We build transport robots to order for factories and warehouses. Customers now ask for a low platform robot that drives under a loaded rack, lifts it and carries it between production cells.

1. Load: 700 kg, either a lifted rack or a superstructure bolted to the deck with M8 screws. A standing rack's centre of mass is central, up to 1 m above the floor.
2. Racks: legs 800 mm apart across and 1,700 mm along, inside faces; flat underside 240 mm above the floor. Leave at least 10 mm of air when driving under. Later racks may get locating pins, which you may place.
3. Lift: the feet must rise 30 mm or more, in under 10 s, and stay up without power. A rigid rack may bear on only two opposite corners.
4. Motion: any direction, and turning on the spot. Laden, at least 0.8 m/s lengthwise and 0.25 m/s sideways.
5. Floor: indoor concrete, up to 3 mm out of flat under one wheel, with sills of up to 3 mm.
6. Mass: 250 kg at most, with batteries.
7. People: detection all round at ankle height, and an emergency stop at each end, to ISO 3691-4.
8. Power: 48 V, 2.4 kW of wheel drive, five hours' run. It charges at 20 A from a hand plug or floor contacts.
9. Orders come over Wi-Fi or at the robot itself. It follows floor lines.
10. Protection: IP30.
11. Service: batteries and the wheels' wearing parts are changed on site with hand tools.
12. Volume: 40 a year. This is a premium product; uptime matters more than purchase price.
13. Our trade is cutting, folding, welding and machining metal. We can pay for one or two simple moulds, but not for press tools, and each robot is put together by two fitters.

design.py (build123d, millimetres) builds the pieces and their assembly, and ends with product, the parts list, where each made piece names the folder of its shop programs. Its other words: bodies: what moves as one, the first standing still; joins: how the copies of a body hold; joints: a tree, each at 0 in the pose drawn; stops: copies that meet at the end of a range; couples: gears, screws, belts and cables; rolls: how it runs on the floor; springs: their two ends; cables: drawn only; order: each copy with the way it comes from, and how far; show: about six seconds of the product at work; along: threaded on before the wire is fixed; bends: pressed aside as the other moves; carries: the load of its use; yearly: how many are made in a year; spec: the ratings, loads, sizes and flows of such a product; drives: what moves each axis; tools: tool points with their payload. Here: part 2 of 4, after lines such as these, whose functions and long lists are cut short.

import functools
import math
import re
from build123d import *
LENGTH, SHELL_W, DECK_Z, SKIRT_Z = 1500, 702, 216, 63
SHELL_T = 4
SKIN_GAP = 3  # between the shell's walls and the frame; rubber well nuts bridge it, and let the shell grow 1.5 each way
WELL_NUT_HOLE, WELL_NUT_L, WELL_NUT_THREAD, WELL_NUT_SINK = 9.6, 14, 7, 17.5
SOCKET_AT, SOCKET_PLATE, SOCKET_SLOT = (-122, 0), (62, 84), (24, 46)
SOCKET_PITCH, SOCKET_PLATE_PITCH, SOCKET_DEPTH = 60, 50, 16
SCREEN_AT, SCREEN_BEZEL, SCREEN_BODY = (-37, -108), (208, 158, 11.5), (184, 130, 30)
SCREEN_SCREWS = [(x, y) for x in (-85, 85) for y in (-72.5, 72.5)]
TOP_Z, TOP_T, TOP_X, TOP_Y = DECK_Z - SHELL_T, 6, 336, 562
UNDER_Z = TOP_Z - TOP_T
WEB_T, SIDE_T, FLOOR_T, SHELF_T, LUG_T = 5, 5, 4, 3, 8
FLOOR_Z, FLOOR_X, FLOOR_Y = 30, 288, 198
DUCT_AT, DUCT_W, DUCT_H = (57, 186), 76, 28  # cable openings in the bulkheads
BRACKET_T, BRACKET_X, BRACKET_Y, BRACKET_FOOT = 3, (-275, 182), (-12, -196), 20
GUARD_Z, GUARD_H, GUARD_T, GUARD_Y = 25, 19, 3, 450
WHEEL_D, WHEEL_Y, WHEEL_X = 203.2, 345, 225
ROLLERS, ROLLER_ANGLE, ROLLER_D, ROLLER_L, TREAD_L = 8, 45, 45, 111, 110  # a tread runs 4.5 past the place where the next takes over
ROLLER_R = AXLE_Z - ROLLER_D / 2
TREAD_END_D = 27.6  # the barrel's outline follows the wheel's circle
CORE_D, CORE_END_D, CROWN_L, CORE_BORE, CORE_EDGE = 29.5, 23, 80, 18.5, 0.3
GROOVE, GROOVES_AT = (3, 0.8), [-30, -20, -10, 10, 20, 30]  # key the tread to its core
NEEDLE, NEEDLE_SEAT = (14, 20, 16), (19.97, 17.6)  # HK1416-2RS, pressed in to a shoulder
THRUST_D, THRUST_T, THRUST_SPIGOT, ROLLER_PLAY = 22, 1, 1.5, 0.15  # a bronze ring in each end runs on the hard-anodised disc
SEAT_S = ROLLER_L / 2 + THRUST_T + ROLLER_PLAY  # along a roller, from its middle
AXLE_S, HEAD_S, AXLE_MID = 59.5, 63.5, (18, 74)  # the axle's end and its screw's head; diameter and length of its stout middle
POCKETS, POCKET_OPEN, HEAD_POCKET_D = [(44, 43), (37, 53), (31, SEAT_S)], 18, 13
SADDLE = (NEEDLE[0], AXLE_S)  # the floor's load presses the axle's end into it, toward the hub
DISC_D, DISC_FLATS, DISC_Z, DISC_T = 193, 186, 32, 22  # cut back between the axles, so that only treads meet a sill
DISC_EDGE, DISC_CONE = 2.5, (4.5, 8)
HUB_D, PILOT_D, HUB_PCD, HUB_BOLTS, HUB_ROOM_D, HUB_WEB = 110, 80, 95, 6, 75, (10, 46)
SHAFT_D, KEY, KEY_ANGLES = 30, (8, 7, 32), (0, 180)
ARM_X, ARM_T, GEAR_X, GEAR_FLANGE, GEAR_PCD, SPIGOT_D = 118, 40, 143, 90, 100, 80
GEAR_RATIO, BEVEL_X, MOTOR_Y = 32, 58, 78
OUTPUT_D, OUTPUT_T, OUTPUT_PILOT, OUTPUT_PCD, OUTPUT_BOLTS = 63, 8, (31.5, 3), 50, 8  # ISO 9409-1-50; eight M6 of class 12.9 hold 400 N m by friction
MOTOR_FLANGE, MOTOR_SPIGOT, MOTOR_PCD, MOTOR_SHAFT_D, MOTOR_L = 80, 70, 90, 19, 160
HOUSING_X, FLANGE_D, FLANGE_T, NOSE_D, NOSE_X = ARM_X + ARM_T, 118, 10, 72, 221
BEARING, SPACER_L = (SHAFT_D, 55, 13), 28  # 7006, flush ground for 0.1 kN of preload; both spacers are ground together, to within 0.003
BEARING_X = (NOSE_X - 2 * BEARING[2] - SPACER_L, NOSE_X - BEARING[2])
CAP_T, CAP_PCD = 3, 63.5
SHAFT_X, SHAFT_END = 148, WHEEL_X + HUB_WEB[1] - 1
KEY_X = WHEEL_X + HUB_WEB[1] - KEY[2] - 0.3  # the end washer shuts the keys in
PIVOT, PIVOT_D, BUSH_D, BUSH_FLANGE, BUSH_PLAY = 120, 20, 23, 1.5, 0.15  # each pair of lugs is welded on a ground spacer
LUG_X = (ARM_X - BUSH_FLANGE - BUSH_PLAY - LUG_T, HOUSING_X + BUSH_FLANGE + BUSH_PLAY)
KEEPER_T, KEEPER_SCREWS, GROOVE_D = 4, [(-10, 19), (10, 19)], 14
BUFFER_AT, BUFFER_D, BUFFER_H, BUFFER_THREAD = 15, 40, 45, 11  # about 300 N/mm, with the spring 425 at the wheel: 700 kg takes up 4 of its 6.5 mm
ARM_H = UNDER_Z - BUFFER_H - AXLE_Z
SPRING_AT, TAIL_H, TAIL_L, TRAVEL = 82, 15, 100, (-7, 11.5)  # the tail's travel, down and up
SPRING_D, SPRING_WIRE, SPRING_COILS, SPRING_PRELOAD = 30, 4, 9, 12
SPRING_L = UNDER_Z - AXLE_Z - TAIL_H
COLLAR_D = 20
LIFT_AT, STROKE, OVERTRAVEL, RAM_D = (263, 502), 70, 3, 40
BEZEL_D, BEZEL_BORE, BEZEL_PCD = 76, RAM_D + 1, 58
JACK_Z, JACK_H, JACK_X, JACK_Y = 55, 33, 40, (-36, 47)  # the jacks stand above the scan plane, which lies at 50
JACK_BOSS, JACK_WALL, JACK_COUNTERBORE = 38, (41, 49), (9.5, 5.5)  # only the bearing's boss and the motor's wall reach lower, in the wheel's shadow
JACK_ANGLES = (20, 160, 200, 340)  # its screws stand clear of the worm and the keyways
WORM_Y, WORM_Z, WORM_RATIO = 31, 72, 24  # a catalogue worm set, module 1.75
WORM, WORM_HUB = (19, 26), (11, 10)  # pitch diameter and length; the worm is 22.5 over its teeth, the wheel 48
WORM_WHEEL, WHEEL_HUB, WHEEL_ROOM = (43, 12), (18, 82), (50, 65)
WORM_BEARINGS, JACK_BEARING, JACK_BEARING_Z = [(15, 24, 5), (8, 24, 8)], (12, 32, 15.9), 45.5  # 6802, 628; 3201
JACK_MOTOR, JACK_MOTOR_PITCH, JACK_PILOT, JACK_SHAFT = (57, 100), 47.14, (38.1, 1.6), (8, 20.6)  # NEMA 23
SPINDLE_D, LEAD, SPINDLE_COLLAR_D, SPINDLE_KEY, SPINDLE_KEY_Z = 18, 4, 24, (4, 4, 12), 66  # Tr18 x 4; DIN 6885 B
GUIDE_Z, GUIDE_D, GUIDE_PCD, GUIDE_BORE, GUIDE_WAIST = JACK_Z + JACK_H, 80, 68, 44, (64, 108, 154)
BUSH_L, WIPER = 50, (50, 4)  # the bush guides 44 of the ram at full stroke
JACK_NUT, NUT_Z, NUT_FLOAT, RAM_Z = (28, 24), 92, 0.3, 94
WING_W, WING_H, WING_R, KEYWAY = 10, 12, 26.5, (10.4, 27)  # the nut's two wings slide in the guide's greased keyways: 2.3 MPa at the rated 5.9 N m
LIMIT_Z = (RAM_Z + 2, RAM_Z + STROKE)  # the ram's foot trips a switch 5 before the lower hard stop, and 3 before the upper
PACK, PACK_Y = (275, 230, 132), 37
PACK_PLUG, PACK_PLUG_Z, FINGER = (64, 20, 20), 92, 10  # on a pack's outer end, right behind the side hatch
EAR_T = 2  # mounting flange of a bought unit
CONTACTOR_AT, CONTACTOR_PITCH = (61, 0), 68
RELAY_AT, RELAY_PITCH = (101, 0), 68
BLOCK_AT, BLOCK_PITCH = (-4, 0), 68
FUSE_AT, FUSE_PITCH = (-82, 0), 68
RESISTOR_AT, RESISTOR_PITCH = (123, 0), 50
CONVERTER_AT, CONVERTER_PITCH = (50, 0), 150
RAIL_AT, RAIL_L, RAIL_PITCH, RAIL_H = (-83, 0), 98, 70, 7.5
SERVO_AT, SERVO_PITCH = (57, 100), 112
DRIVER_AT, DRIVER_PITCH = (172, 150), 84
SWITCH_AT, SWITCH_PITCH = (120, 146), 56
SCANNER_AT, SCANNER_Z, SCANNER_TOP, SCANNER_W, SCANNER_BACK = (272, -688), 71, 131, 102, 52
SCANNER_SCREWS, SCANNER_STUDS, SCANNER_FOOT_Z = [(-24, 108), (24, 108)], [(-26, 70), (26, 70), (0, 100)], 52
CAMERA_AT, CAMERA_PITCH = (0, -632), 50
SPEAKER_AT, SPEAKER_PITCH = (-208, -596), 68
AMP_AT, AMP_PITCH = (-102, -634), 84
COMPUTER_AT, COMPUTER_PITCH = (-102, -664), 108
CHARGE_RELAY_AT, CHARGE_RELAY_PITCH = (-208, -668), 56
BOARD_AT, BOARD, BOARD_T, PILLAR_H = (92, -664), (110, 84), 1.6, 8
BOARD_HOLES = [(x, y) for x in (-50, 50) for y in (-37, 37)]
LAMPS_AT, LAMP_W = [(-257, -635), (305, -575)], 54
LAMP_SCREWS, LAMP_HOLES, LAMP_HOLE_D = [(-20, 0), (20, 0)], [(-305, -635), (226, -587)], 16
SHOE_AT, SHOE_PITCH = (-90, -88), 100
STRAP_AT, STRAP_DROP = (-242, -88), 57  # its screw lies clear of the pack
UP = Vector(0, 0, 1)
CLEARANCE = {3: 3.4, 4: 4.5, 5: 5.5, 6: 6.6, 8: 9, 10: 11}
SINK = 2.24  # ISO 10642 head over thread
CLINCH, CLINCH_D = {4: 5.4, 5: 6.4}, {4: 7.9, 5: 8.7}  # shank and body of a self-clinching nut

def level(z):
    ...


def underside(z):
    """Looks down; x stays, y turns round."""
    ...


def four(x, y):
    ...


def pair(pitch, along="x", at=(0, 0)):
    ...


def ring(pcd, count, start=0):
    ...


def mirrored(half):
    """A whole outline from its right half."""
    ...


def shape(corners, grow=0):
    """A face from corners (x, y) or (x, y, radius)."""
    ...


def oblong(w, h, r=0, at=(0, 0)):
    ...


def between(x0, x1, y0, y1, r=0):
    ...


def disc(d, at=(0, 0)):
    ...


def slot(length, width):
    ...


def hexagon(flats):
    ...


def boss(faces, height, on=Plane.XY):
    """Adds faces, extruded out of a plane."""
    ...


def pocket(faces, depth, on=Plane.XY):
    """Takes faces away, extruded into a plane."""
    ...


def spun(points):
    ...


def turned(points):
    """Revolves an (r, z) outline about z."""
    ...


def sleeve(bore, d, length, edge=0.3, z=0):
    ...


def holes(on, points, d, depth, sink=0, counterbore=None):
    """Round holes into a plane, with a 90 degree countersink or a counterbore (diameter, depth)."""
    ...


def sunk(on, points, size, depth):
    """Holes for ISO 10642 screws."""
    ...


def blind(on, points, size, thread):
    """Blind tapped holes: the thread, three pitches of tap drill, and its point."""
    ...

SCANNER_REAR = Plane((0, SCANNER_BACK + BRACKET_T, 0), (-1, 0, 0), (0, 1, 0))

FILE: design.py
def make_controller_board():
    """In a closed case, which hangs between the pillars by its lid; the plugs sink into the lid."""
    with BuildPart() as p:
        boss(oblong(*BOARD), BOARD_T)
        boss(oblong(BOARD[0] - 19, BOARD[1]), PILLAR_H - 0.5, underside(0))
        holes(level(BOARD_T), BOARD_HOLES, 3.2, BOARD_T)
    return p.part


# ================================================================ wheel; z is its axis, from its middle
def roller_place(hand, k):
    return Rot(0, 0, 360 / ROLLERS * k) * Pos(0, ROLLER_R, 0) * Rot(0, hand * ROLLER_ANGLE, 0)


HUB_SCREWS, DOWEL_AT = ring(HUB_PCD, HUB_BOLTS), (0, HUB_PCD / 2)
DISC_TOP, DISC_COUNTERBORE = DISC_Z + DISC_T, (11, 7)
DISC = [(PILOT_D / 2, DISC_Z, 0.5), (DISC_D / 2, DISC_Z, DISC_EDGE), (DISC_D / 2, DISC_TOP - DISC_CONE[1]), (DISC_D / 2 - DISC_CONE[0], DISC_TOP), (PILOT_D / 2, DISC_TOP, 0.5)]


def disc_flats(hand):
    """Its corners lie over the axles' holes."""
    axle = math.degrees(math.atan((SEAT_S + HEAD_S) / 2 * math.sin(math.radians(ROLLER_ANGLE)) / ROLLER_R))
    return shape(ring(DISC_FLATS / math.cos(math.pi / ROLLERS), ROLLERS, 90 - hand * axle))


def roller_room(d):
    """Open toward the rim: each roller drops in, and is changed, by itself."""
    return Pos(0, POCKET_OPEN / 2) * Rot(0, 0, 90) * slot(d + POCKET_OPEN, d)


def wheel_disc(hand):
    with BuildPart() as seat:
        for d, floor in (*POCKETS, SADDLE):
            boss(roller_room(d), floor)
        boss(disc(CLEARANCE[6]), HEAD_S)
        boss(disc(HEAD_POCKET_D), 30, level(HEAD_S))
    with BuildPart() as p:
        turned(DISC)
        extrude(level(DISC_Z) * disc_flats(hand), DISC_T, dir=UP, mode=Mode.INTERSECT)
        holes(level(DISC_TOP), HUB_SCREWS, CLEARANCE[6], DISC_T, counterbore=DISC_COUNTERBORE)
        holes(level(DISC_TOP), [DOWEL_AT], 6, DISC_T)
        add([roller_place(hand, k) * seat.part for k in range(ROLLERS)], mode=Mode.SUBTRACT)
    return p.part


def make_disc_right():
    return wheel_disc(1)


def make_disc_left():
    return wheel_disc(-1)


PILOT_R = (PILOT_D - 0.12) / 2
HUB = [(HUB_ROOM_D / 2, -DISC_Z - 6, 0.5), (PILOT_R, -DISC_Z - 6, 0.5), (PILOT_R, -DISC_Z), (HUB_D / 2, -DISC_Z, 0.5), (HUB_D / 2, DISC_Z, 0.5), (PILOT_R, DISC_Z),
       (PILOT_R, HUB_WEB[1], 0.5), (SHAFT_D / 2, HUB_WEB[1], 0.5), (SHAFT_D / 2, HUB_WEB[0], 0.5), (HUB_ROOM_D / 2, HUB_WEB[0])]
KEYWAY_R, DOWEL_SEAT, HUB_THREAD = SHAFT_D / 2 + 3.3, (5.98, 10), (6, 15)


def make_wheel_hub():
    with BuildPart() as p:
        turned(HUB)
        pocket([Rot(0, 0, a) * between(0, KEYWAY_R, -KEY[0] / 2, KEY[0] / 2) for a in KEY_ANGLES], HUB_WEB[1] - HUB_WEB[0], level(HUB_WEB[1]))
        for face in (level(DISC_Z), Plane((0, 0, -DISC_Z), (-1, 0, 0), (0, 0, -1))):
            blind(face, HUB_SCREWS, *HUB_THREAD)
            holes(face, [DOWEL_AT], *DOWEL_SEAT)
    return p.part


def barrel(end_d, mid_d, length, bore):
    with BuildSketch(Plane.XZ, mode=Mode.PRIVATE) as s:
        with BuildLine():
            ThreePointArc((end_d / 2, -length / 2), (mid_d / 2, 0), (end_d / 2, length / 2))
            Polyline((end_d / 2, length / 2), (bore / 2, length / 2), (bore / 2, -length / 2), (end_d / 2, -length / 2))
        make_face()
    return s.sketch


CROWN = (CORE_D - CORE_END_D) / 2
CROWN_R = (CROWN_L ** 2 / 4 + CROWN ** 2) / (2 * CROWN)
GROOVES = [(round(CORE_D - s ** 2 / CROWN_R - 2 * GROOVE[1], 1), s - GROOVE[0] / 2, s + GROOVE[0] / 2) for s in GROOVES_AT]  # floor's diameter, from, to


def make_roller_core():
    with BuildPart() as p:
        boss(disc(CORE_END_D), ROLLER_L, level(-ROLLER_L / 2))
        revolve(barrel(CORE_END_D, CORE_D, CROWN_L, CORE_BORE), Axis.Z)
        add([spun([(d / 2, a), (CORE_D, a), (CORE_D, b), (d / 2, b)]) for d, a, b in GROOVES], mode=Mode.SUBTRACT)
        holes(level(ROLLER_L / 2), [(0, 0)], CORE_BORE, ROLLER_L)
        for end in (level(ROLLER_L / 2), underside(-ROLLER_L / 2)):
            holes(end, [(0, 0)], *NEEDLE_SEAT, sink=NEEDLE_SEAT[0] + 2 * CORE_EDGE)
    return p.part


def make_roller_tread():
    core = make_roller_core()
    with BuildPart() as p:
        revolve(barrel(TREAD_END_D, ROLLER_D, TREAD_L, NEEDLE[1] + 2), Axis.Z)
        add(core, mode=Mode.SUBTRACT)
    return p.part


AXLE_D, AXLE_THREAD = NEEDLE[0] - 0.01, (6, 14)
AXLE_HALF = [(AXLE_MID[0] / 2, AXLE_MID[1] / 2, 1), (AXLE_D / 2, AXLE_MID[1] / 2), (AXLE_D / 2, AXLE_S, 0.5), (0, AXLE_S)]
ROLLER_AXLE = [*[(r, -s, *edge) for r, s, *edge in reversed(AXLE_HALF)], *AXLE_HALF]


def make_roller_axle():
    """The needles run on its hardened journals. Its ends lie in the discs' saddles, and a screw through each disc clamps them."""
    with BuildPart() as p:
        turned(ROLLER_AXLE)
        for end in (level(AXLE_S), underside(-AXLE_S)):
            blind(end, [(0, 0)], *AXLE_THREAD)
    return p.part


THRUST_RING = [(NEEDLE[0] / 2 + 0.2, -THRUST_SPIGOT), (NEEDLE[1] / 2, -THRUST_SPIGOT, 0.3), (NEEDLE[1] / 2, 0), (THRUST_D / 2, 0), (THRUST_D / 2, THRUST_T), (NEEDLE[0] / 2 + 0.2, THRUST_T)]


def make_thrust_ring():
    """Pressed into the core's mouth, and greased: 5 MPa at the wheel's rated torque."""
    with BuildPart() as p:
        turned(THRUST_RING)
    return p.part


END_WASHER_T = DISC_TOP - HUB_WEB[1]
END_WASHER = [(CLEARANCE[10] / 2, 0), (22, 0, 0.5), (22, END_WASHER_T, 1), (CLEARANCE[10] / 2, END_WASHER_T, (10 * SINK - CLEARANCE[10]) / 2)]


def make_end_washer():
    with BuildPart() as p:
        turned(END_WASHER)
    return p.part


# ================================================================ drive; z points outward along the axle, x to the near end of the robot
GEAR_SCREWS, OUTPUT_SCREWS = ring(GEAR_PCD, 4, 45), ring(OUTPUT_PCD, OUTPUT_BOLTS)
POCKET_W, POCKET_R, POCKET_DEPTH, POST_HOLE = GEAR_FLANGE + 2, 8, GEAR_X - ARM_X, 15


def arm_outline():
    half = [(TAIL_L, TAIL_H, 3), (58, TAIL_H, 8), (58, ARM_H, 14), (-52, ARM_H, 20), (-PIVOT - 22, 17, 20)]
    return shape([*half, *[(x, -y, r) for x, y, r in reversed(half)]])


def make_swing_arm():
    """The same both ways up."""
    with BuildPart() as p:
        boss(arm_outline(), ARM_T)
        pocket(oblong(POCKET_W, POCKET_W, POCKET_R), POCKET_DEPTH, underside(0))
        holes(level(ARM_T), [(0, 0)], SPIGOT_D, ARM_T, sink=SPIGOT_D + 1)
        holes(level(ARM_T), [(-PIVOT, 0)], BUSH_D, ARM_T, sink=BUSH_D + 1)
        holes(level(ARM_T), GEAR_SCREWS, CLEARANCE[6], ARM_T - POCKET_DEPTH)
        holes(Plane.XZ.offset(TAIL_H), [(SPRING_AT, ARM_T / 2)], POST_HOLE, 2 * TAIL_H)
    return p.part


NOSE_L, SHOULDER_D, HOUSING_COUNTERBORE = NOSE_X - HOUSING_X - 0.3, 49, (11, 6.5)  # the bearings stand proud, so the cap clamps them
OUTPUT_ROOM = (OUTPUT_D + 3, 6)  # for the shaft's flange and its screws
HOUSING = [(SHOULDER_D / 2, OUTPUT_ROOM[1], 0.5), (OUTPUT_ROOM[0] / 2, OUTPUT_ROOM[1]), (OUTPUT_ROOM[0] / 2, -10, 0.5),
           ((SPIGOT_D - 0.03) / 2, -10, 0.8), ((SPIGOT_D - 0.03) / 2, 0), (FLANGE_D / 2, 0, 0.5), (FLANGE_D / 2, FLANGE_T, 0.5), (NOSE_D / 2, FLANGE_T, 1),
           (NOSE_D / 2, NOSE_L, 0.5), (BEARING[1] / 2, NOSE_L, 0.5), (BEARING[1] / 2, BEARING_X[0] - HOUSING_X), (SHOULDER_D / 2, BEARING_X[0] - HOUSING_X)]
CAP_SCREWS, CAP_THREAD = ring(CAP_PCD, 4), (4, 11)


def make_bearing_housing():
    with BuildPart() as p:
        turned(HOUSING)
        holes(level(FLANGE_T), GEAR_SCREWS, CLEARANCE[6], FLANGE_T, counterbore=HOUSING_COUNTERBORE)
        blind(level(NOSE_L), CAP_SCREWS, *CAP_THREAD)
    return p.part


def make_bearing_cap():
    with BuildPart() as p:
        boss(disc(NOSE_D + 1), CAP_T)
        holes(level(CAP_T), [(0, 0)], 42, CAP_T)
        holes(level(CAP_T), CAP_SCREWS, CLEARANCE[4], CAP_T)
    return p.part


SPACER_R, SPACER_COLLAR = 18.5, ((SHOULDER_D - 0.6) / 2, SPACER_L / 2 - 3, SPACER_L / 2 + 3)  # the collar centres it in the outer spacer, to 0.3, until the shaft is in
INNER_SPACER = [(SHAFT_D / 2 + 0.1, 0, 0.5), (SPACER_R, 0, 0.3), (SPACER_R, SPACER_COLLAR[1]), (SPACER_COLLAR[0], SPACER_COLLAR[1], 0.5), (SPACER_COLLAR[0], SPACER_COLLAR[2], 0.5),
                (SPACER_R, SPACER_COLLAR[2]), (SPACER_R, SPACER_L, 0.3), (SHAFT_D / 2 + 0.1, SPACER_L, 0.5)]
OUTER_SPACER = sleeve(SHOULDER_D, BEARING[1] - 0.2, SPACER_L)
LOCATING_RING = sleeve(SHAFT_D + 0.2, 38, WHEEL_X + HUB_WEB[0] - NOSE_X)


def make_inner_spacer():
    with BuildPart() as p:
        turned(INNER_SPACER)
    return p.part


def make_outer_spacer():
    with BuildPart() as p:
        turned(OUTER_SPACER)
    return p.part


def make_locating_ring():
    with BuildPart() as p:
        turned(LOCATING_RING)
    return p.part


SHAFT_L, SHAFT_PILOT_R = SHAFT_END - SHAFT_X, (OUTPUT_PILOT[0] - 0.03) / 2
JOURNAL_D, JOURNAL_Z = SHAFT_D + 0.01, BEARING_X[0] - SHAFT_X  # k5 under the bearings and the hub
SHAFT = [(0, -OUTPUT_PILOT[1]), (SHAFT_PILOT_R, -OUTPUT_PILOT[1], 0.5), (SHAFT_PILOT_R, 0), (OUTPUT_D / 2, 0, 0.5), (OUTPUT_D / 2, OUTPUT_T, 0.5), (19, OUTPUT_T), (19, JOURNAL_Z, 0.5),
         (JOURNAL_D / 2, JOURNAL_Z), (JOURNAL_D / 2, SHAFT_L, 1), (0, SHAFT_L)]
SHAFT_THREAD, KEY_DEPTH = (10, 20), 4
KEY_SEATS = [Plane(Rot(0, 0, a) * Plane((SHAFT_D / 2, 0, KEY_X - SHAFT_X), (0, 0, 1), (1, 0, 0)).location) for a in KEY_ANGLES]


def key_seat():
    """From the key's inner end; it runs out at the shaft's end."""
    length = SHAFT_END - KEY_X + 1
    return Pos(length / 2, 0) * slot(length + KEY[0], KEY[0])


def make_wheel_shaft():
    with BuildPart() as p:
        turned(SHAFT)
        holes(level(OUTPUT_T), OUTPUT_SCREWS, CLEARANCE[6], OUTPUT_T)
        for seat in KEY_SEATS:
            pocket(key_seat(), KEY_DEPTH + 1, seat.offset(1))
        blind(level(SHAFT_L), [(0, 0)], *SHAFT_THREAD)
    return p.part


PIN_GRIP, PIN_R = LUG_X[1] + LUG_T - LUG_X[0], (PIVOT_D - 0.04) / 2
PIN_GROOVE = (PIN_GRIP - 0.3, PIN_GRIP + KEEPER_T + 0.3)
PIVOT_PIN = [(0, -1), (PIN_R, -1, 1), (PIN_R, PIN_GROOVE[0]), (GROOVE_D / 2, PIN_GROOVE[0]), (GROOVE_D / 2, PIN_GROOVE[1]), (PIN_R, PIN_GROOVE[1]), (PIN_R, PIN_GRIP + 9, 1), (0, PIN_GRIP + 9)]


def make_pivot_pin():
    with BuildPart() as p:
        turned(PIVOT_PIN)
    return p.part


def make_keeper():
    """About the pivot pin; its edge lies in the pin's groove."""
    with BuildPart() as p:
        boss(between(-18, 18, GROOVE_D / 2 + 0.2, 28, 2), KEEPER_T)
        holes(level(KEEPER_T), KEEPER_SCREWS, CLEARANCE[5], KEEPER_T)
    return p.part


BUMP, REBOUND = -SPRING_L + TRAVEL[1], -SPRING_L - 2 * TAIL_H + TRAVEL[0]  # the two stops, down from the top plate
POST_RELIEF, POST_THREAD = (7.8, 2.5), (8, 17)
SPRING_POST = [(0, REBOUND - 16), (5, REBOUND - 16, 1), (5, REBOUND - POST_RELIEF[1]), (POST_RELIEF[0] / 2, REBOUND - POST_RELIEF[1]), (POST_RELIEF[0] / 2, REBOUND),
               (6, REBOUND), (6, BUMP), (COLLAR_D / 2, BUMP, 0.3), (COLLAR_D / 2, 0, 0.5), (0, 0)]


def make_spring_post():
    with BuildPart() as p:
        turned(SPRING_POST)
        blind(level(0), [(0, 0)], *POST_THREAD)
    return p.part


def make_spring():
    with BuildPart() as p:
        Cylinder(SPRING_D / 2, SPRING_L, align=(Align.CENTER, Align.CENTER, Align.MIN))
        Hole(SPRING_D / 2 - SPRING_WIRE)
    return p.part


# ================================================================ lift; z as in the robot, +y toward its near end
GUIDE_SCREWS, BEZEL_SCREWS, GUIDE_THREAD = ring(GUIDE_PCD, 4, 45), ring(BEZEL_PCD, 4), (5, 12)
JACK_SCREWS, JACK_FOOT = [ring(GUIDE_PCD, 1, a)[0] for a in JACK_ANGLES], Plane((0, 0, JACK_Z), (-1, 0, 0), (0, 0, -1))
WALL_H, JACK_MOTOR_SCREWS, PILOT_DEPTH = 60, four(JACK_MOTOR_PITCH / 2, JACK_MOTOR_PITCH / 2), JACK_PILOT[1] + 0.1
JACK_LOW, CLIP_Z, CLIP_GROOVE, LEDGE_D = WORM_Z - WALL_H / 2, JACK_BEARING_Z + JACK_BEARING[2], (33.7, 1.3), 27  # DIN 472
WORM_S = JACK_WALL[1] - WORM[1] / 2  # from the motor's face
FAR_BEARING_S, JACK_L = WORM_S + WORM[1] + WORM_HUB[1], JACK_WALL[1] + JACK_X
WORM_ROOM, WINDER_HOLE = (WORM_BEARINGS[1][1], FAR_BEARING_S + WORM_BEARINGS[1][2]), 21


def motor_face(side):
    """Looks along the worm at the motor; x is up."""
    return Plane((side * JACK_WALL[1], WORM_Y, WORM_Z), (0, 0, 1), (side, 0, 0))


def jack_outline(side):
    far = WORM_Y + WALL_H / 2
    corners = [(-JACK_X, JACK_Y[0], 4), (JACK_WALL[1], JACK_Y[0], 2), (JACK_WALL[1], far, 2), (JACK_WALL[0] - 2, far, 2), (JACK_WALL[0] - 2 - far + JACK_Y[1], JACK_Y[1], 12), (-JACK_X, JACK_Y[1], 4)]
    return shape([(side * x, y, r) for x, y, r in corners])


def jack_housing(side):
    """Catalogue screw jacks of 5 kN are 62 high, and don't fit between the scan plane and the ram: this is a low one round a catalogue worm set, packed with grease."""
    body, face = between(side * JACK_WALL[0], -side * JACK_L, -JACK_L, JACK_L), motor_face(side)
    with BuildPart() as p:
        boss(jack_outline(side), WALL_H, level(JACK_LOW))
        pocket(body, JACK_LOW + WALL_H - GUIDE_Z, level(JACK_LOW + WALL_H))
        pocket(body - disc(JACK_BOSS), JACK_Z - JACK_LOW, level(JACK_Z))
        holes(level(GUIDE_Z), [(0, 0)], WHEEL_ROOM[0], GUIDE_Z - WHEEL_ROOM[1], sink=WHEEL_ROOM[0] + 1)
        holes(level(WHEEL_ROOM[1]), [(0, 0)], JACK_BEARING[1], WHEEL_ROOM[1] - JACK_BEARING_Z, sink=JACK_BEARING[1] + 1)
        holes(level(JACK_BEARING_Z), [(0, 0)], LEDGE_D, JACK_BEARING_Z - JACK_LOW)
        pocket(disc(CLIP_GROOVE[0]), CLIP_GROOVE[1], level(CLIP_Z + CLIP_GROOVE[1]))
        holes(JACK_FOOT, JACK_SCREWS, CLEARANCE[5], JACK_H, counterbore=JACK_COUNTERBORE)
        holes(face, [(0, 0)], JACK_PILOT[0], PILOT_DEPTH)
        holes(face.offset(-PILOT_DEPTH), [(0, 0)], WORM_ROOM[0], WORM_ROOM[1] - PILOT_DEPTH, sink=WORM_ROOM[0] + 0.6)
        holes(face, [(0, 0)], WINDER_HOLE, JACK_L)
        holes(face, JACK_MOTOR_SCREWS, 5, JACK_WALL[1] - JACK_WALL[0])
    return p.part


def make_jack_housing_right():
    return jack_housing(-1)


def make_jack_housing_left():
    return jack_housing(1)


WORM_JOURNALS, WORM_SHOULDER_D, WORM_SHAFT_END = [bore + 0.005 for bore, _, _ in WORM_BEARINGS], 17, JACK_L - 1
WORM_SHAFT = [(0, -WORM_SHAFT_END), (WORM_JOURNALS[1] / 2, -WORM_SHAFT_END, 0.5), (WORM_JOURNALS[1] / 2, -WORM_S), (WORM_SHOULDER_D / 2, -WORM_S, 0.5),
              (WORM_SHOULDER_D / 2, -PILOT_DEPTH - WORM_BEARINGS[0][2], 0.3), (WORM_JOURNALS[0] / 2, -PILOT_DEPTH - WORM_BEARINGS[0][2]), (WORM_JOURNALS[0] / 2, -PILOT_DEPTH, 0.4),
              (JACK_SHAFT[0] / 2, -PILOT_DEPTH, 0.4), (JACK_SHAFT[0] / 2, -JACK_SHAFT[1] - 2), (0, -JACK_SHAFT[1] - 2)]
WORM_KEYWAY, WINDER, WORM_PIN = (3, 5.4, 17), (4, 5), (3, 10)  # width, radius and depth; hexagon socket; cross pin
PIN_PLANE = Plane((WORM_HUB[0] / 2, 0, WORM_HUB[1] / 2 - FAR_BEARING_S), (0, 0, 1), (1, 0, 0))


def make_worm_shaft():
    """z = 0 is the motor's face. A ball-ended key reaches its hexagon socket through the scanner slot, and winds a ram down by hand."""
    with BuildPart() as p:
        turned(WORM_SHAFT)
        pocket(between(0, WORM_KEYWAY[1], -WORM_KEYWAY[0] / 2, WORM_KEYWAY[0] / 2), WORM_KEYWAY[2], level(-PILOT_DEPTH))
        pocket(hexagon(WINDER[0]), WINDER[1], underside(-WORM_SHAFT_END))
        holes(underside(-WORM_SHAFT_END), [(0, 0)], WINDER[0], WINDER[1] + 3)
        holes(PIN_PLANE, [(0, 0)], WORM_PIN[0], WORM_HUB[0])
    return p.part


NUT_TOP = NUT_Z + JACK_NUT[1]
COLLAR_Z, SPINDLE_TOP = NUT_Z - OVERTRAVEL, NUT_TOP + STROKE + OVERTRAVEL

SPINDLE_FOOT, SPINDLE_JOURNAL, SPINDLE_RELIEF = JACK_BEARING_Z + 0.3, JACK_BEARING[0] + 0.005, (13, 6)
SPINDLE = [(0, SPINDLE_FOOT), (SPINDLE_JOURNAL / 2, SPINDLE_FOOT, 0.5), (SPINDLE_JOURNAL / 2, WHEEL_HUB[1]), (SPINDLE_COLLAR_D / 2, WHEEL_HUB[1], 0.5), (SPINDLE_COLLAR_D / 2, COLLAR_Z, 0.3),
           (SPINDLE_RELIEF[0] / 2, COLLAR_Z), (SPINDLE_RELIEF[0] / 2, COLLAR_Z + SPINDLE_RELIEF[1]), (SPINDLE_D / 2, COLLAR_Z + SPINDLE_RELIEF[1]), (SPINDLE_D / 2, SPINDLE_TOP, 1), (0, SPINDLE_TOP)]
SPINDLE_THREADS, SPINDLE_KEY_DEPTH = [(6, 12), (8, 14)], 2.5  # in its foot and in its top


def beside_ram(radius, z):
    """Looks along +x."""
    return Plane((radius, 0, z), (0, 0, 1), (1, 0, 0))


SPINDLE_KEY_SEAT = beside_ram(JACK_BEARING[0] / 2, SPINDLE_KEY_Z + SPINDLE_KEY[2] / 2)


def make_jack_spindle():
    """The nut ends its overtravel on the collar below and on the cap above, so a stalled drive loads only spindle and nut."""
    with BuildPart() as p:
        turned(SPINDLE)
        pocket(slot(SPINDLE_KEY[2] + SPINDLE_KEY[0], SPINDLE_KEY[0]), SPINDLE_KEY_DEPTH + 1, SPINDLE_KEY_SEAT.offset(1))
        for end, size in zip((underside(SPINDLE_FOOT), level(SPINDLE_TOP)), SPINDLE_THREADS):
            blind(end, [(0, 0)], *size)
    return p.part


SPINDLE_CAP_D, SPINDLE_CAP_T = 22, 5.5
SPINDLE_CAP = [(CLEARANCE[8] / 2, 0), (SPINDLE_CAP_D / 2, 0, 0.3), (SPINDLE_CAP_D / 2, SPINDLE_CAP_T, 0.5), (CLEARANCE[8] / 2, SPINDLE_CAP_T, (8 * SINK - CLEARANCE[8]) / 2)]


def make_spindle_cap():
    with BuildPart() as p:
        turned(SPINDLE_CAP)
    return p.part


SET_SCREW, SET_SCREW_R, SET_SCREW_Z, SET_SCREW_ANGLES = (4, 8), 19.5, NUT_TOP - 6, (135, 225)
SET_SCREW_PLANES = [Plane(Rot(0, 0, a) * beside_ram(SET_SCREW_R, SET_SCREW_Z).location) for a in SET_SCREW_ANGLES]
NUT_BLANK = [(SPINDLE_D / 2, NUT_Z), (WING_R, NUT_Z, 0.5), (WING_R, NUT_Z + WING_H, 0.5), (JACK_NUT[0] / 2, NUT_Z + WING_H), (JACK_NUT[0] / 2, NUT_TOP, 0.5), (SPINDLE_D / 2, NUT_TOP)]
NUT_DIMPLE, WING_ROOT_R = (SET_SCREW[0] + 2 * NUT_FLOAT, SET_SCREW[1] + NUT_FLOAT), 3.5


def nut_outline(root=WING_ROOT_R):
    with BuildSketch(mode=Mode.PRIVATE) as s:
        Circle(JACK_NUT[0] / 2)
        Rectangle(2 * WING_R + 2, WING_W)
        fillet([v for v in s.vertices() if abs(v.X) < WING_R and abs(v.Y) > 1], root)
    return s.sketch.face()


def make_jack_nut():
    """Its wings give the thread's torque straight to the guide. It floats under the ram's shoulder, and takes no side load."""
    with BuildPart() as p:
        turned(NUT_BLANK)
        extrude(level(NUT_Z) * nut_outline(), JACK_NUT[1], dir=UP, mode=Mode.INTERSECT)
        for plane in SET_SCREW_PLANES:
            holes(plane, [(0, 0)], *NUT_DIMPLE)
    return p.part


GUIDE_PILOT = ((WHEEL_ROOM[0] - 0.04) / 2, GUIDE_Z - 3)
GUIDE = [(GUIDE_BORE / 2, GUIDE_PILOT[1], 0.5), (*GUIDE_PILOT, 0.5), (GUIDE_PILOT[0], GUIDE_Z), (GUIDE_D / 2, GUIDE_Z, 0.5), *[(d / 2, z) for d, z in (
    (GUIDE_D, GUIDE_WAIST[1]), GUIDE_WAIST[:2], GUIDE_WAIST[::2], (GUIDE_D, GUIDE_WAIST[2]))], (GUIDE_D / 2, UNDER_Z, 0.5), (GUIDE_BORE / 2, UNDER_Z, 0.5)]
GUIDE_SIDE = Plane((0, GUIDE_D / 2, 0), (-1, 0, 0), (0, 1, 0))


def make_lift_guide():
    """Its pilot sits in the jack housing."""
    with BuildPart() as p:
        turned(GUIDE)
        pocket(oblong(2 * KEYWAY[1], KEYWAY[0]), UNDER_Z - GUIDE_PILOT[1], level(UNDER_Z))
        blind(level(UNDER_Z), GUIDE_SCREWS, *GUIDE_THREAD)
        blind(JACK_FOOT.offset(-JACK_H), JACK_SCREWS, *GUIDE_THREAD)
        holes(GUIDE_SIDE, [(0, z) for z in LIMIT_Z], 8, (GUIDE_D - RAM_D) / 2)
    return p.part


BUSH_Z, BUSH_TOP, BUSH_R, SWITCH_HOLE = UNDER_Z - BUSH_L, TOP_Z - WIPER[1], (GUIDE_BORE + 0.05) / 2, 8.5
LINER = [(RAM_D / 2, BUSH_Z, 0.5), (BUSH_R, BUSH_Z, 0.5), (BUSH_R, UNDER_Z), (WIPER[0] / 2 - 0.2, UNDER_Z), (WIPER[0] / 2 - 0.2, BUSH_TOP, 0.5), (RAM_D / 2, BUSH_TOP, 0.5)]
BUSH_NOTCH = (WING_W + 2, NUT_Z + WING_H + STROKE + OVERTRAVEL + 1 - BUSH_Z)


def make_guide_bush():
    """Pressed into the guide."""
    with BuildPart() as p:
        turned(LINER)
        pocket(oblong(GUIDE_D, BUSH_NOTCH[0]), BUSH_NOTCH[1], underside(BUSH_Z))
        holes(GUIDE_SIDE, [(0, LIMIT_Z[1])], SWITCH_HOLE, GUIDE_D / 2)
    return p.part


RAM_R, RAM_BORE, RAM_TOP = (RAM_D - 0.16) / 2, (SPINDLE_CAP_D + 1, SPINDLE_TOP + SPINDLE_CAP_T + OVERTRAVEL + 2.5), DECK_Z - 0.5
CUP, RAM_PAD = (18, 12, DECK_Z - 10), (19, 37, 2)  # the coned seat's mouth, floor and level; bore, diameter and thickness of the rubber round it
PAD_Z, NUT_SEAT_R, RAM_NOTCH = DECK_Z - RAM_PAD[2], JACK_NUT[0] / 2 + NUT_FLOAT, (WING_W + 4, NUT_Z + WING_H + 1 - RAM_Z)
RAM = [(0, RAM_BORE[1]), (RAM_BORE[0] / 2, RAM_BORE[1]), (RAM_BORE[0] / 2, NUT_TOP), (NUT_SEAT_R, NUT_TOP), (NUT_SEAT_R, RAM_Z, 0.5), (RAM_R, RAM_Z, 0.5), (RAM_R, RAM_TOP, 0.3),
       (RAM_PAD[1] / 2, RAM_TOP), (RAM_PAD[1] / 2, PAD_Z), (CUP[0] / 2, PAD_Z), (CUP[1] / 2, CUP[2]), (0, CUP[2])]


def make_lift_ram():
    """Smooth wherever it passes the wiper. Its notched foot straddles the nut's wings, and two set screws draw it down against the wiper's drag."""
    with BuildPart() as p:
        turned(RAM)
        pocket(oblong(GUIDE_D, RAM_NOTCH[0]), RAM_NOTCH[1], underside(RAM_Z))
        for plane in SET_SCREW_PLANES:
            holes(plane, [(0, 0)], SET_SCREW[0], SET_SCREW[1])
    return p.part


def make_ram_pad():
    """Grips a flat rack; a rack with pins drops into the coned seat."""
    with BuildPart() as p:
        boss(disc(RAM_PAD[1] - 0.4), RAM_PAD[2])
        holes(level(RAM_PAD[2]), [(0, 0)], RAM_PAD[0], RAM_PAD[2])
    return p.part


def make_ram_bezel():
    """Stays on the deck, so that nothing overhangs the ram as it comes down."""
    with BuildPart() as p:
        boss(disc(BEZEL_D), SHELL_T)
        holes(level(SHELL_T), [(0, 0)], BEZEL_BORE, SHELL_T)
        sunk(level(SHELL_T), BEZEL_SCREWS, 4, SHELL_T)
    return p.part


# ================================================================ bought parts
def solid_of(points):
    with BuildPart() as p:
        turned(points)
    return p.part


@functools.cache
def make_screw(standard, size, length):
    """ISO 4762 cap, ISO 7380 button or ISO 10642 countersunk head, or an ISO 4026 set screw."""
    r, key = size / 2, {3: 2.5, 4: 3, 5: 4, 6: 5, 8: 6, 10: 8}[size] if standard == "ISO4762" else {3: 2, 4: 2.5, 5: 3, 6: 4, 8: 5, 10: 6}[size]
    cap, sunk_r = {3: 5.5, 4: 7, 5: 8.5, 6: 10, 8: 13, 10: 16}[size] / 2, SINK * r
    head = {"ISO4762": [(r, 0), (cap, 0), (cap, size, 0.1 * size), (0, size)],
            "ISO7380": [(r, 0), (0.95 * size, 0), (0.95 * size, 0.08 * size), (0.86 * size, 0.22 * size), (0.38 * size, 0.55 * size), (0, 0.55 * size)],
            "ISO10642": [(r, r - sunk_r), (sunk_r, 0), (0, 0)],
            "ISO4026": [(r, 0), (0, 0)]}[standard]
    with BuildPart() as p:
        turned([(0, -length), (r, -length, min(0.12 * size, 0.6)), *head])
        pocket(hexagon(key), 0.45 * size, level(head[-1][1]))
    return p.part


@functools.cache
def make_nut(d, flats, height, collar=0):
    with BuildPart() as p:
        boss(hexagon(flats), height)
        if collar:
            boss(disc(flats - 1), collar, level(height))
        holes(level(height + collar), [(0, 0)], d, height + collar)
    return p.part


def make_clinch_nut(size):
    r, shank, body = size / 2, CLINCH[size] / 2, CLINCH_D[size] / 2
    return solid_of([(r, -0.9), (shank, -0.9), (shank, 0), (body, 0), (body, 2), (r, 2)])


def make_well_nut(sheet, flush=False):
    """As drawn up behind its sheet; z = 0 is the sheet's face."""
    r, brass = WELL_NUT_HOLE / 2, WELL_NUT_THREAD - WELL_NUT_L
    head = [(2.7, 0), (WELL_NUT_SINK / 2, 0), (r, r - WELL_NUT_SINK / 2)] if flush else [(2.7, SKIN_GAP), (8, SKIN_GAP, 1.5), (8, 0), (r, 0)]
    return solid_of([*head, (r, -sheet), (6, -sheet), (6, -sheet - 2), (r, -sheet - 4), (r, -WELL_NUT_L), (2.5, -WELL_NUT_L), (2.5, brass), (2.7, brass)])


def make_ring(bore, d, height):
    return solid_of([(bore / 2, 0), (d / 2, 0), (d / 2, height), (bore / 2, height)])


def make_dowel(d, length):
    return solid_of([(0, 0), (d / 2, 0, 0.5), (d / 2, length, 0.5), (0, length)])


def make_bearing_inner():
    return solid_of([(BEARING[0] / 2, 0, 0.8), (19.5, 0), (19.5, BEARING[2]), (BEARING[0] / 2, BEARING[2], 0.8)])


def make_bearing_outer():
    """With balls and seals."""
    w, r = BEARING[2], BEARING[1] / 2
    return solid_of([(19.55, 0.5), (23.5, 0.5), (23.5, 0), (r, 0, 0.8), (r, w, 0.8), (23.5, w), (23.5, w - 0.5), (19.55, w - 0.5)])


def make_pivot_bush():
    r = (BUSH_D + 0.05) / 2  # oversize as sold, for an H7 seat
    return solid_of([(PIVOT_D / 2, -BUSH_FLANGE, 0.4), (15, -BUSH_FLANGE, 1), (15, 0), (r, 0), (r, 15, 0.5), (PIVOT_D / 2, 15)])


def make_key(width, height, length):
    with BuildPart() as p:
        boss(between(0, length, -width / 2, width / 2), height)
    return p.part


def make_buffer():
    return solid_of([(0, -BUFFER_H), (BUFFER_D / 2, -BUFFER_H, 3), (BUFFER_D / 2, 0), (4, 0), (4, -BUFFER_THREAD), (0, -BUFFER_THREAD)])


BEVEL_FACE = Plane((MOTOR_Y, 0, BEVEL_X - GEAR_X), (0, 1, 0), (1, 0, 0))  # where the motor sits on the reducer
MOTOR_SCREWS = ring(MOTOR_PCD, 4, 45)


def make_reducer_housing():
    """Right-angle planetary reducer; z = 0 is its mounting face."""
    mid = BEVEL_X - GEAR_X
    with BuildPart() as p:
        boss(oblong(GEAR_FLANGE, GEAR_FLANGE, 9), 12, underside(0))
        turned([(0, mid), (40, mid), (40, 0), (SPIGOT_D / 2 - 0.01, 0), (SPIGOT_D / 2 - 0.01, 3, 0.5), (0, 3)])
        boss(oblong(80, 80, 6), 80, level(mid - 40))
        boss(disc(72), MOTOR_Y - 40, BEVEL_FACE.offset(40 - MOTOR_Y))
        boss(oblong(MOTOR_FLANGE, MOTOR_FLANGE, 5), 14, BEVEL_FACE.offset(-14))
        holes(level(0), GEAR_SCREWS, 6, 12)
        holes(BEVEL_FACE, MOTOR_SCREWS, 5, 14)
        holes(level(3), [(0, 0)], OUTPUT_D + 0.2, 12)
        holes(level(-9), [(0, 0)], 56.2, 34)  # planet stages
        holes(level(-40), [(0, 0)], 25.1, -mid - 26)
        holes(BEVEL_FACE, [(0, 0)], 38.2, 38, counterbore=(MOTOR_SPIGOT, 3.5))
        holes(BEVEL_FACE, [(0, 0)], 16.1, MOTOR_Y - 10)
    return p.part


OUTPUT_FACE = level(SHAFT_X - GEAR_X)


def make_reducer_output():
    """The last planet carrier, with its flange. It floats, and the wheel's bearings locate it."""
    low, face = BEVEL_X - GEAR_X - 13.5, SHAFT_X - GEAR_X
    with BuildPart() as p:
        turned([(0, low), (12.5, low), (12.5, -42.9), (28, -42.9), (28, -8.9), (OUTPUT_D / 2, -8.9), (OUTPUT_D / 2, face, 0.5), (0, face)])
        holes(OUTPUT_FACE, [(0, 0)], OUTPUT_PILOT[0], OUTPUT_PILOT[1] + 1, sink=OUTPUT_PILOT[0] + 1)
        holes(OUTPUT_FACE, OUTPUT_SCREWS, 6, 10)
    return p.part


def make_reducer_input():
    """Keyed hub and bevel pinion; z = 0 is the motor's face."""
    with BuildPart() as p:
        turned([(0, 13.5 - MOTOR_Y), (8, 13.5 - MOTOR_Y), (8, -37.9), (19, -37.9), (19, -6), (MOTOR_SHAFT_D / 2, -6, 0.5), (MOTOR_SHAFT_D / 2, -35.5), (0, -35.5)])
        pocket(between(0, MOTOR_SHAFT_D / 2 + 2.8, -3, 3), 29, level(-6))
    return p.part


MOTOR_PLUGS, MOTOR_PLUG_Y, MOTOR_PLUG_Z = [(-16, 9), (16, 6)], 48, 99  # place and lead of power with brake, and of the encoder; angled plugs under the motor, which face its flange
STRAP_Z, STRAP_W = 66, 8


def make_motor_case():
    """Stator, brake and encoder."""
    with BuildPart() as p:
        boss(oblong(MOTOR_FLANGE, MOTOR_FLANGE, 5), 8)
        for z, length in ((8, 88), (96.5, 40), (137, MOTOR_L - 137)):
            boss(shape([(sx * a, sy * b) for sx, sy, order in ((1, 1, 1), (-1, 1, -1), (-1, -1, 1), (1, -1, -1)) for a, b in [(40, 26), (26, 26), (26, 40)][::order]]), length, level(z))
        boss(disc(72), MOTOR_L - 8, level(8))
        boss(disc(MOTOR_SPIGOT - 0.03), 3, underside(0))
        pocket([disc(10, at) for at in MOTOR_SCREWS], MOTOR_L - 8, level(MOTOR_L))
        boss([between(x - 9, x + 9, 39, 56, 2) for x, _ in MOTOR_PLUGS], 30, level(MOTOR_PLUG_Z))
        holes(level(8), MOTOR_SCREWS, CLEARANCE[5], 8)
        holes(underside(-3), [(0, 0)], 20.1, 148)
        holes(level(90), [(0, 0)], 41, 72)
    return p.part


def make_motor_rotor():
    r = MOTOR_SHAFT_D / 2
    with BuildPart() as p:
        turned([(0, -35), (r, -35, 0.5), (r, -3), (10, -3), (10, 18.1), (20, 18.1), (20, 89.9), (10, 89.9), (10, 144), (0, 144)])
        boss(between(0, r + 2.5, -2.99, 2.99), 25, level(-33))  # its key, DIN 6885 6 x 6
    return p.part


def make_lead_strap():
    """A saddle for both leads, strapped round the motor."""
    octagon = [(sx * a, sy * b) for sx, sy, order in ((1, 1, 1), (-1, 1, -1), (-1, -1, 1), (1, -1, -1)) for a, b in [(40, 26), (26, 40)][::order]]
    with BuildPart() as p:
        boss([shape(octagon, 1.5), between(-25, 25, 40, 55, 2)], STRAP_W, level(STRAP_Z))
        pocket([shape(octagon), *[disc(d, (x, MOTOR_PLUG_Y)) for x, d in MOTOR_PLUGS]], STRAP_W, level(STRAP_Z + STRAP_W))
    return p.part


def make_small_ring(bearing, outer):
    """The inner ring of a small ball bearing, or the outer one with balls and seals."""
    r, big, w = bearing[0] / 2, bearing[1] / 2, bearing[2]
    land = 0.3 * (big - r)
    if outer:
        return solid_of([(r + land + 0.05, 0.3), (big - land, 0.3), (big - land, 0), (big, 0, 0.3), (big, w, 0.3), (big - land, w), (big - land, w - 0.3), (r + land + 0.05, w - 0.3)])
    return solid_of([(r, 0, 0.3), (r + land, 0), (r + land, w), (r, w, 0.3)])


def make_circlip():
    with BuildPart() as p:
        boss(disc(CLIP_GROOVE[0]) - disc(LEDGE_D + 1) - between(0, CLIP_GROOVE[0], -4, 4), CLIP_GROOVE[1] - 0.1)
    return p.part


def make_worm():
    """Drawn to its pitch circle; z = 0 is the motor's face."""
    r, pitch_r, hub_r, end = WORM_JOURNALS[1] / 2, WORM[0] / 2, WORM_HUB[0] / 2, -WORM_S - WORM[1]
    with BuildPart() as p:
        turned([(r, -FAR_BEARING_S), (hub_r, -FAR_BEARING_S), (hub_r, end), (pitch_r, end, 1), (pitch_r, -WORM_S, 1), (r, -WORM_S)])
        holes(PIN_PLANE, [(0, 0)], WORM_PIN[0], WORM_HUB[0])
    return p.part


def make_worm_wheel():
    """Drawn to its pitch circle."""
    r, pitch_r, hub_r, low, high = SPINDLE_JOURNAL / 2, WORM_WHEEL[0] / 2 - 0.1, WHEEL_HUB[0] / 2, WORM_Z - WORM_WHEEL[1] / 2, WORM_Z + WORM_WHEEL[1] / 2
    with BuildPart() as p:
        turned([(r, CLIP_Z), (hub_r, CLIP_Z), (hub_r, low), (pitch_r, low, 1), (pitch_r, high, 1), (hub_r, high), (hub_r, WHEEL_HUB[1]), (r, WHEEL_HUB[1], 0.5)])
        pocket(between(0, r + 1.8, -SPINDLE_KEY[0] / 2, SPINDLE_KEY[0] / 2), WHEEL_HUB[1] - CLIP_Z, level(WHEEL_HUB[1]))
    return p.part


JACK_PLUG, JACK_FLANGE_T = Plane((JACK_MOTOR[0] / 2, 0, JACK_MOTOR[1] / 2), (0, 1, 0), (1, 0, 0)), 5


def make_jack_stator():
    """Its pilot holds the worm's near bearing in."""
    w, length = JACK_MOTOR
    with BuildPart() as p:
        boss(oblong(w, w, 4), JACK_FLANGE_T)
        for z, h in ((JACK_FLANGE_T, length - 20.5 - JACK_FLANGE_T), (length - 20, 20)):
            boss(oblong(w, w) - [oblong(20, 20, 5, at) for at in four(w / 2, w / 2)], h, level(z))
        boss(disc(w - 4), length - 1)
        boss(disc(JACK_PILOT[0] - 0.04) - disc(21), JACK_PILOT[1], underside(0))
        keyed_plugs([(0, 0)], JACK_PLUG)
        holes(level(JACK_FLANGE_T), JACK_MOTOR_SCREWS, 5.2, JACK_FLANGE_T)
        holes(underside(0), [(0, 0)], JACK_SHAFT[0] + 0.1, length - 6)
        holes(level(76), [(0, 0)], 28, 64)
    return p.part


def make_jack_rotor():
    r, (width, _, depth) = JACK_SHAFT[0] / 2 - 0.01, WORM_KEYWAY
    with BuildPart() as p:
        turned([(0, -JACK_SHAFT[1]), (r, -JACK_SHAFT[1], 0.5), (r, 12.1), (13.5, 12.1), (13.5, 75.9), (r, 75.9), (r, 93), (0, 93)])
        boss(between(0, r + 1.2, 0.01 - width / 2, width / 2 - 0.01), depth - 3, level(-depth))  # its key, DIN 6885 3 x 3
    return p.part


def make_wiper():
    """Its lip is drawn into the ram."""
    r, big, h = RAM_D / 2, WIPER[0] / 2, WIPER[1]
    return solid_of([(r + 1.5, 0), (big, 0, 0.4), (big, h), (r - 0.3, h), (r - 0.3, h - 0.8), (r + 1.5, h - 2.5)])


LIMIT_L, LIMIT_IN = 40, GUIDE_D / 2 - RAM_R - 0.5  # screwed in until 0.5 from the ram, and locked by its nut


def make_limit_switch():
    """z = 0 is the guide's outside."""
    with BuildPart() as p:
        boss(disc(8), LIMIT_L, level(-LIMIT_IN))
        boss(hexagon(13), 4)
    return p.part


def keyed_plugs(points, on):
    boss([shape([(x - 6, y - 5), (x + 6, y - 5), (x + 6, y + 2), (x + 3, y + 5), (x - 6, y + 5)]) for x, y in points], PLUG_H, on)


def cased(w, d, h, pitch, along="x", plugs=(), fins=0):
    """A unit on a mounting flange with two M4 holes, with keyed plugs (x, y) on top."""
    with BuildPart() as p:
        boss(oblong(pitch + 11, d, 2) if along == "x" else oblong(w, pitch + 11, 2), EAR_T)
        boss(oblong(w, d, 2), h)
        if fins:
            pocket([oblong(3, d * 0.5, 0, (x * 7, 0)) for x in range(-fins, fins + 1)], 4, level(h))
        keyed_plugs(plugs, level(h))
        holes(level(EAR_T), pair(pitch, along), CLEARANCE[4], EAR_T)
    return p.part


PLUG_H = 6
# width, depth, height, hole pitch, its direction, plugs
SERVO = (88, 100, 38, SERVO_PITCH, "y", [(16, -43), (-16, -43)])
SERVO_EDGE, SERVO_PLUGS = Plane((0, SERVO[1] / 2 - 4, SERVO[2] - 7), (-1, 0, 0), (0, 1, 0)), [(15 * k, 0) for k in range(-2, 3)]  # supplies and signals come in from above, in sunk plugs
DRIVER = (72, 56, 22, DRIVER_PITCH, "x", [(x, y) for y in (16, -16) for x in (-27, -9, 9, 27)])
CONTACTOR = (54, 54, 62, CONTACTOR_PITCH, "y", [(20, -18), (20, 18), (-18, -18), (-18, 18), (-1, 0)])
RELAY = (20, 54, 40, RELAY_PITCH, "y", [(0, -19), (0, 19), (0, 0)])
BLOCK = (72, 56, 40, BLOCK_PITCH, "y", [(x, y) for y in (-20, 0, 20) for x in (-27, -9, 9, 27)])
FUSE = (76, 56, 30, FUSE_PITCH, "y", [(x, y) for y in (-17, 17) for x in (-28, -9.5, 9.5, 28)])
CHARGE_RELAY = (44, 30, 28, CHARGE_RELAY_PITCH, "x", [(-11, 0), (11, 0)])
RESISTOR = (16, 38, 15, RESISTOR_PITCH, "y", [(0, -11), (0, 11)])
CONVERTER = (138, 60, 88, CONVERTER_PITCH, "x", [(x, y) for y in (-22, 22) for x in (-52, -26, 0, 26, 52)])
AMPLIFIER = (72, 46, 20, AMP_PITCH, "x", [(x, 14) for x in (-27, -9, 9, 27)])
COMPUTER = (130, 96, 32, COMPUTER_PITCH, "y", [(16 * k - 56, 37) for k in range(8)])
SPEAKER = (58, 58, 28, SPEAKER_PITCH, "x", [(18, 20)])
CAMERA = (38, 38, 28, CAMERA_PITCH, "x", [(0, 10)])
SAFETY, NETWORK = (68, 84, 80), (24, 84, 84)


def make_servo_drive():
    with BuildPart() as p:
        add(cased(*SERVO, fins=3))
        keyed_plugs(SERVO_PLUGS, SERVO_EDGE)
    return p.part


def make_camera():
    with BuildPart() as p:
        add(cased(*CAMERA))
        turned([(0, -8), (7, -8), (7, -10), (10, -10), (10, 0), (0, 0)])
    return p.part


def make_indicator():
    """Throws its light on the floor through the guard."""
    with BuildPart() as p:
        boss(oblong(LAMP_W, LAMP_W, 2), 3)
        turned([(0, -2), (13, -2, 1), (13, 0), (15, 0), (15, 16, 1), (0, 16)])
        holes(level(3), LAMP_SCREWS, CLEARANCE[4], 3)
    return p.part


def make_din_rail():
    """EN 60715, 35 x 7.5."""
    with BuildPart() as p:
        boss(shape(mirrored([(13.5, 0), (13.5, RAIL_H - 1), (17.5, RAIL_H - 1), (17.5, RAIL_H), (12.5, RAIL_H), (12.5, 1)])), RAIL_L, Plane.YZ.offset(-RAIL_L / 2))
        holes(level(1), pair(RAIL_PITCH), CLEARANCE[4], 1)
    return p.part


def rail_module(w, d, h, plugs):
    """z = 0 is the rail's top; two hooks snap under its lips."""
    with BuildPart() as p:
        boss(oblong(w, d, 1.5), h)
        boss([shape([(s * y, z) for y, z in ((17.55, 0), (17.55, -1.05), (16.9, -1.05), (17.9, -3.5), (19.2, -3.5), (19.2, 0))]) for s in (-1, 1)], w - 4, Plane.YZ.offset(2 - w / 2))
        keyed_plugs(plugs, level(h))
    return p.part


SAFETY_PLUGS = [(18 * i - 27, 14 * j - 35) for j in range(6) for i in range(4)][:-3]
NETWORK_PLUGS = [(0, 12 * k - 36) for k in range(7)]
PACK_END, PACK_LEADS = Plane((-PACK[0], 0, 0), (0, -1, 0), (-1, 0, 0)), [(x, PACK_PLUG_Z) for x in (-24, -8, 8, 24)]
SCANNER_PLUGS, SCREEN_PLUGS = pair(28, at=(0, 30)), pair(120, at=(0, -28))


def make_battery():
    """x = 0 is where its rubber bumpers meet the spine."""
    length, width, height = PACK
    with BuildPart() as p:
        boss(between(-length, -6, -width / 2, width / 2, 6), height)
        chamfer(p.edges().group_by(Axis.Z)[-1], 3)
        boss([between(-6, 0, y - 15, y + 15) for y in (-60, 60)], 40, level(80))
        boss([between(-6, 0, y - 15, y + 15) for y in (-60, 60)], 20, level(10))
        pocket(oblong(100, 24, 10, (0, 22)), 20, PACK_END)  # grip
        w, h, out = PACK_PLUG  # one keyed plug for power and CAN
        boss(Pos(0, PACK_PLUG_Z) * shape([(-w / 2, -h / 2), (w / 2, -h / 2), (w / 2, h / 2 - 4), (w / 2 - 4, h / 2), (-w / 2, h / 2)]), out, PACK_END)
    return p.part


def make_charging_shoe():
    with BuildPart() as p:
        boss(oblong(SHOE_PITCH + 16, 60, 5), 10)
        boss([oblong(80, 16, 3, (0, y)) for y in (-16, 16)], 2, level(10))
        holes(level(10), pair(SHOE_PITCH), CLEARANCE[4], 10, counterbore=(8, 5))
    return p.part


def make_grommet():
    with BuildPart() as p:
        boss(oblong(DUCT_W, DUCT_H, 10), WEB_T)
        for z in (-1.5, WEB_T):
            boss(oblong(DUCT_W + 3, DUCT_H + 3, 11.5), 1.5, level(z))
        pocket(oblong(DUCT_W - 3, DUCT_H - 3, 8.5), WEB_T + 3, level(WEB_T + 1.5))
    return p.part


def make_round_grommet():
    r = LAMP_HOLE_D / 2
    return solid_of([(5, -1.5), (r + 1.5, -1.5), (r + 1.5, 0), (r, 0), (r, SHELF_T), (r + 1.5, SHELF_T), (r + 1.5, SHELF_T + 1.5), (5, SHELF_T + 1.5)])


def make_earthing_strap():
    """Hangs under the floor plate, and trails on the ground."""
    t, r, y, foot = 1.5, 12, STRAP_DROP, -FLOOR_Z
    with BuildPart() as p:
        boss(shape([(-7, 0), (y, 0, 3 + t), (y, foot + t, r), (y + 22, foot + t), (y + 22, foot), (y - t, foot, r + t), (y - t, -t, 3), (-7, -t)]), 10, Plane.YZ.offset(-5))
        holes(level(0), [(0, 0)], CLEARANCE[4], t)
    return p.part


def make_pillar():
    with BuildPart() as p:
        boss(hexagon(5.5), PILLAR_H)
        boss(disc(3), 5, underside(0))
        holes(level(PILLAR_H), [(0, 0)], 3, 6)
    return p.part


def make_scanner():
    """Head down, above the guard's underside; z as in the robot."""
    r, low = SCANNER_W / 2, GUARD_Z + GUARD_T
    with BuildPart() as p:
        boss(shape(mirrored([(r, -r, r - 1), (r, SCANNER_BACK, 14)])), SCANNER_TOP - SCANNER_Z, level(SCANNER_Z))
        turned([(0, low), (36, low, 2), (36, 34), (44, 66), (44, SCANNER_Z), (0, SCANNER_Z)])
        keyed_plugs(SCANNER_PLUGS, level(SCANNER_TOP))
        holes(SCANNER_REAR.offset(-BRACKET_T), SCANNER_SCREWS, 5, 10)
    return p.part


def make_switch_body():
    """Battery isolator; z = 0 is the back of the box."""
    with BuildPart() as p:
        boss(oblong(SWITCH_PITCH + 12, 48, 6), 8, underside(0))
        boss(disc(46), 38, underside(0))
        boss([disc(10, at) for at in pair(24)], 50, underside(0))
        boss(disc(25), 12)
        holes(level(0), pair(SWITCH_PITCH), 4, 8)
        holes(level(12), [(0, 0)], 12.1, 30)
    return p.part


def make_switch_handle():
    with BuildPart() as p:
        boss(shape(mirrored([(6, -35, 4), (8, 32, 6)])), 14, level(23))
        chamfer(p.edges().group_by(Axis.Z)[-1], 2)
        turned([(0, -17.9), (6, -17.9), (6, 12.1), (19, 12.1), (19, 26, 3), (0, 26)])
    return p.part


def make_deck_socket():
    """z = 0 is the plate's underside."""
    with BuildPart() as p:
        boss(oblong(34, SOCKET_PITCH + 11, 4), 6, underside(0))
        boss(oblong(SOCKET_SLOT[0] - 0.6, SOCKET_SLOT[1] - 0.6, 10.7), SHELL_T + SOCKET_DEPTH, level(-SOCKET_DEPTH))
        pocket(oblong(SOCKET_SLOT[0] - 5, SOCKET_SLOT[1] - 5, 8), 3, level(SHELL_T))
        holes(level(SHELL_T - 3), [(x, y) for x in (-5, 0, 5) for y in (-12.5, -7.5, -2.5, 2.5, 7.5, 12.5)], 2, 5)
        holes(level(0), pair(SOCKET_PITCH, "y"), 3, 6)
    return p.part


def make_touch_panel():
    with BuildPart() as p:
        boss(oblong(*SCREEN_BEZEL[:2], 4), SCREEN_BEZEL[2])
        boss(oblong(*SCREEN_BODY[:2], 3), SCREEN_BODY[2], underside(0))
        keyed_plugs(SCREEN_PLUGS, underside(-SCREEN_BODY[2]))
        pocket(oblong(154, 86), 1, level(SCREEN_BEZEL[2]))
        holes(underside(0), SCREEN_SCREWS, 4, 8)
    return p.part


def make_stop_body():
    return solid_of([(0, -42), (11, -42), (11, 0.6), (17, 0.6), (17, 4), (14, 9), (13, 18), (6.05, 18), (6.05, 2), (0, 2)])


def make_stop_knob():
    with BuildPart() as p:
        with BuildSketch(Plane.XZ):
            with BuildLine():
                Polyline((0, 38), (0, 6), (6, 6), (6, 22), (13.1, 22), (13.1, 18), (14.5, 18), (14.5, 27), (19, 31), (19, 34.5))
                ThreePointArc((19, 34.5), (10, 37.1), (0, 38))
            make_face()
        revolve(axis=Axis.Z)
    return p.part


def make_button():
    return solid_of([(0, -26), (9.5, -26), (9.5, 0), (11, 0), (11, 2, 0.8), (8, 2), (8, 1.6), (7.6, 1.6), (7.6, 2.2), (0, 2.2)])
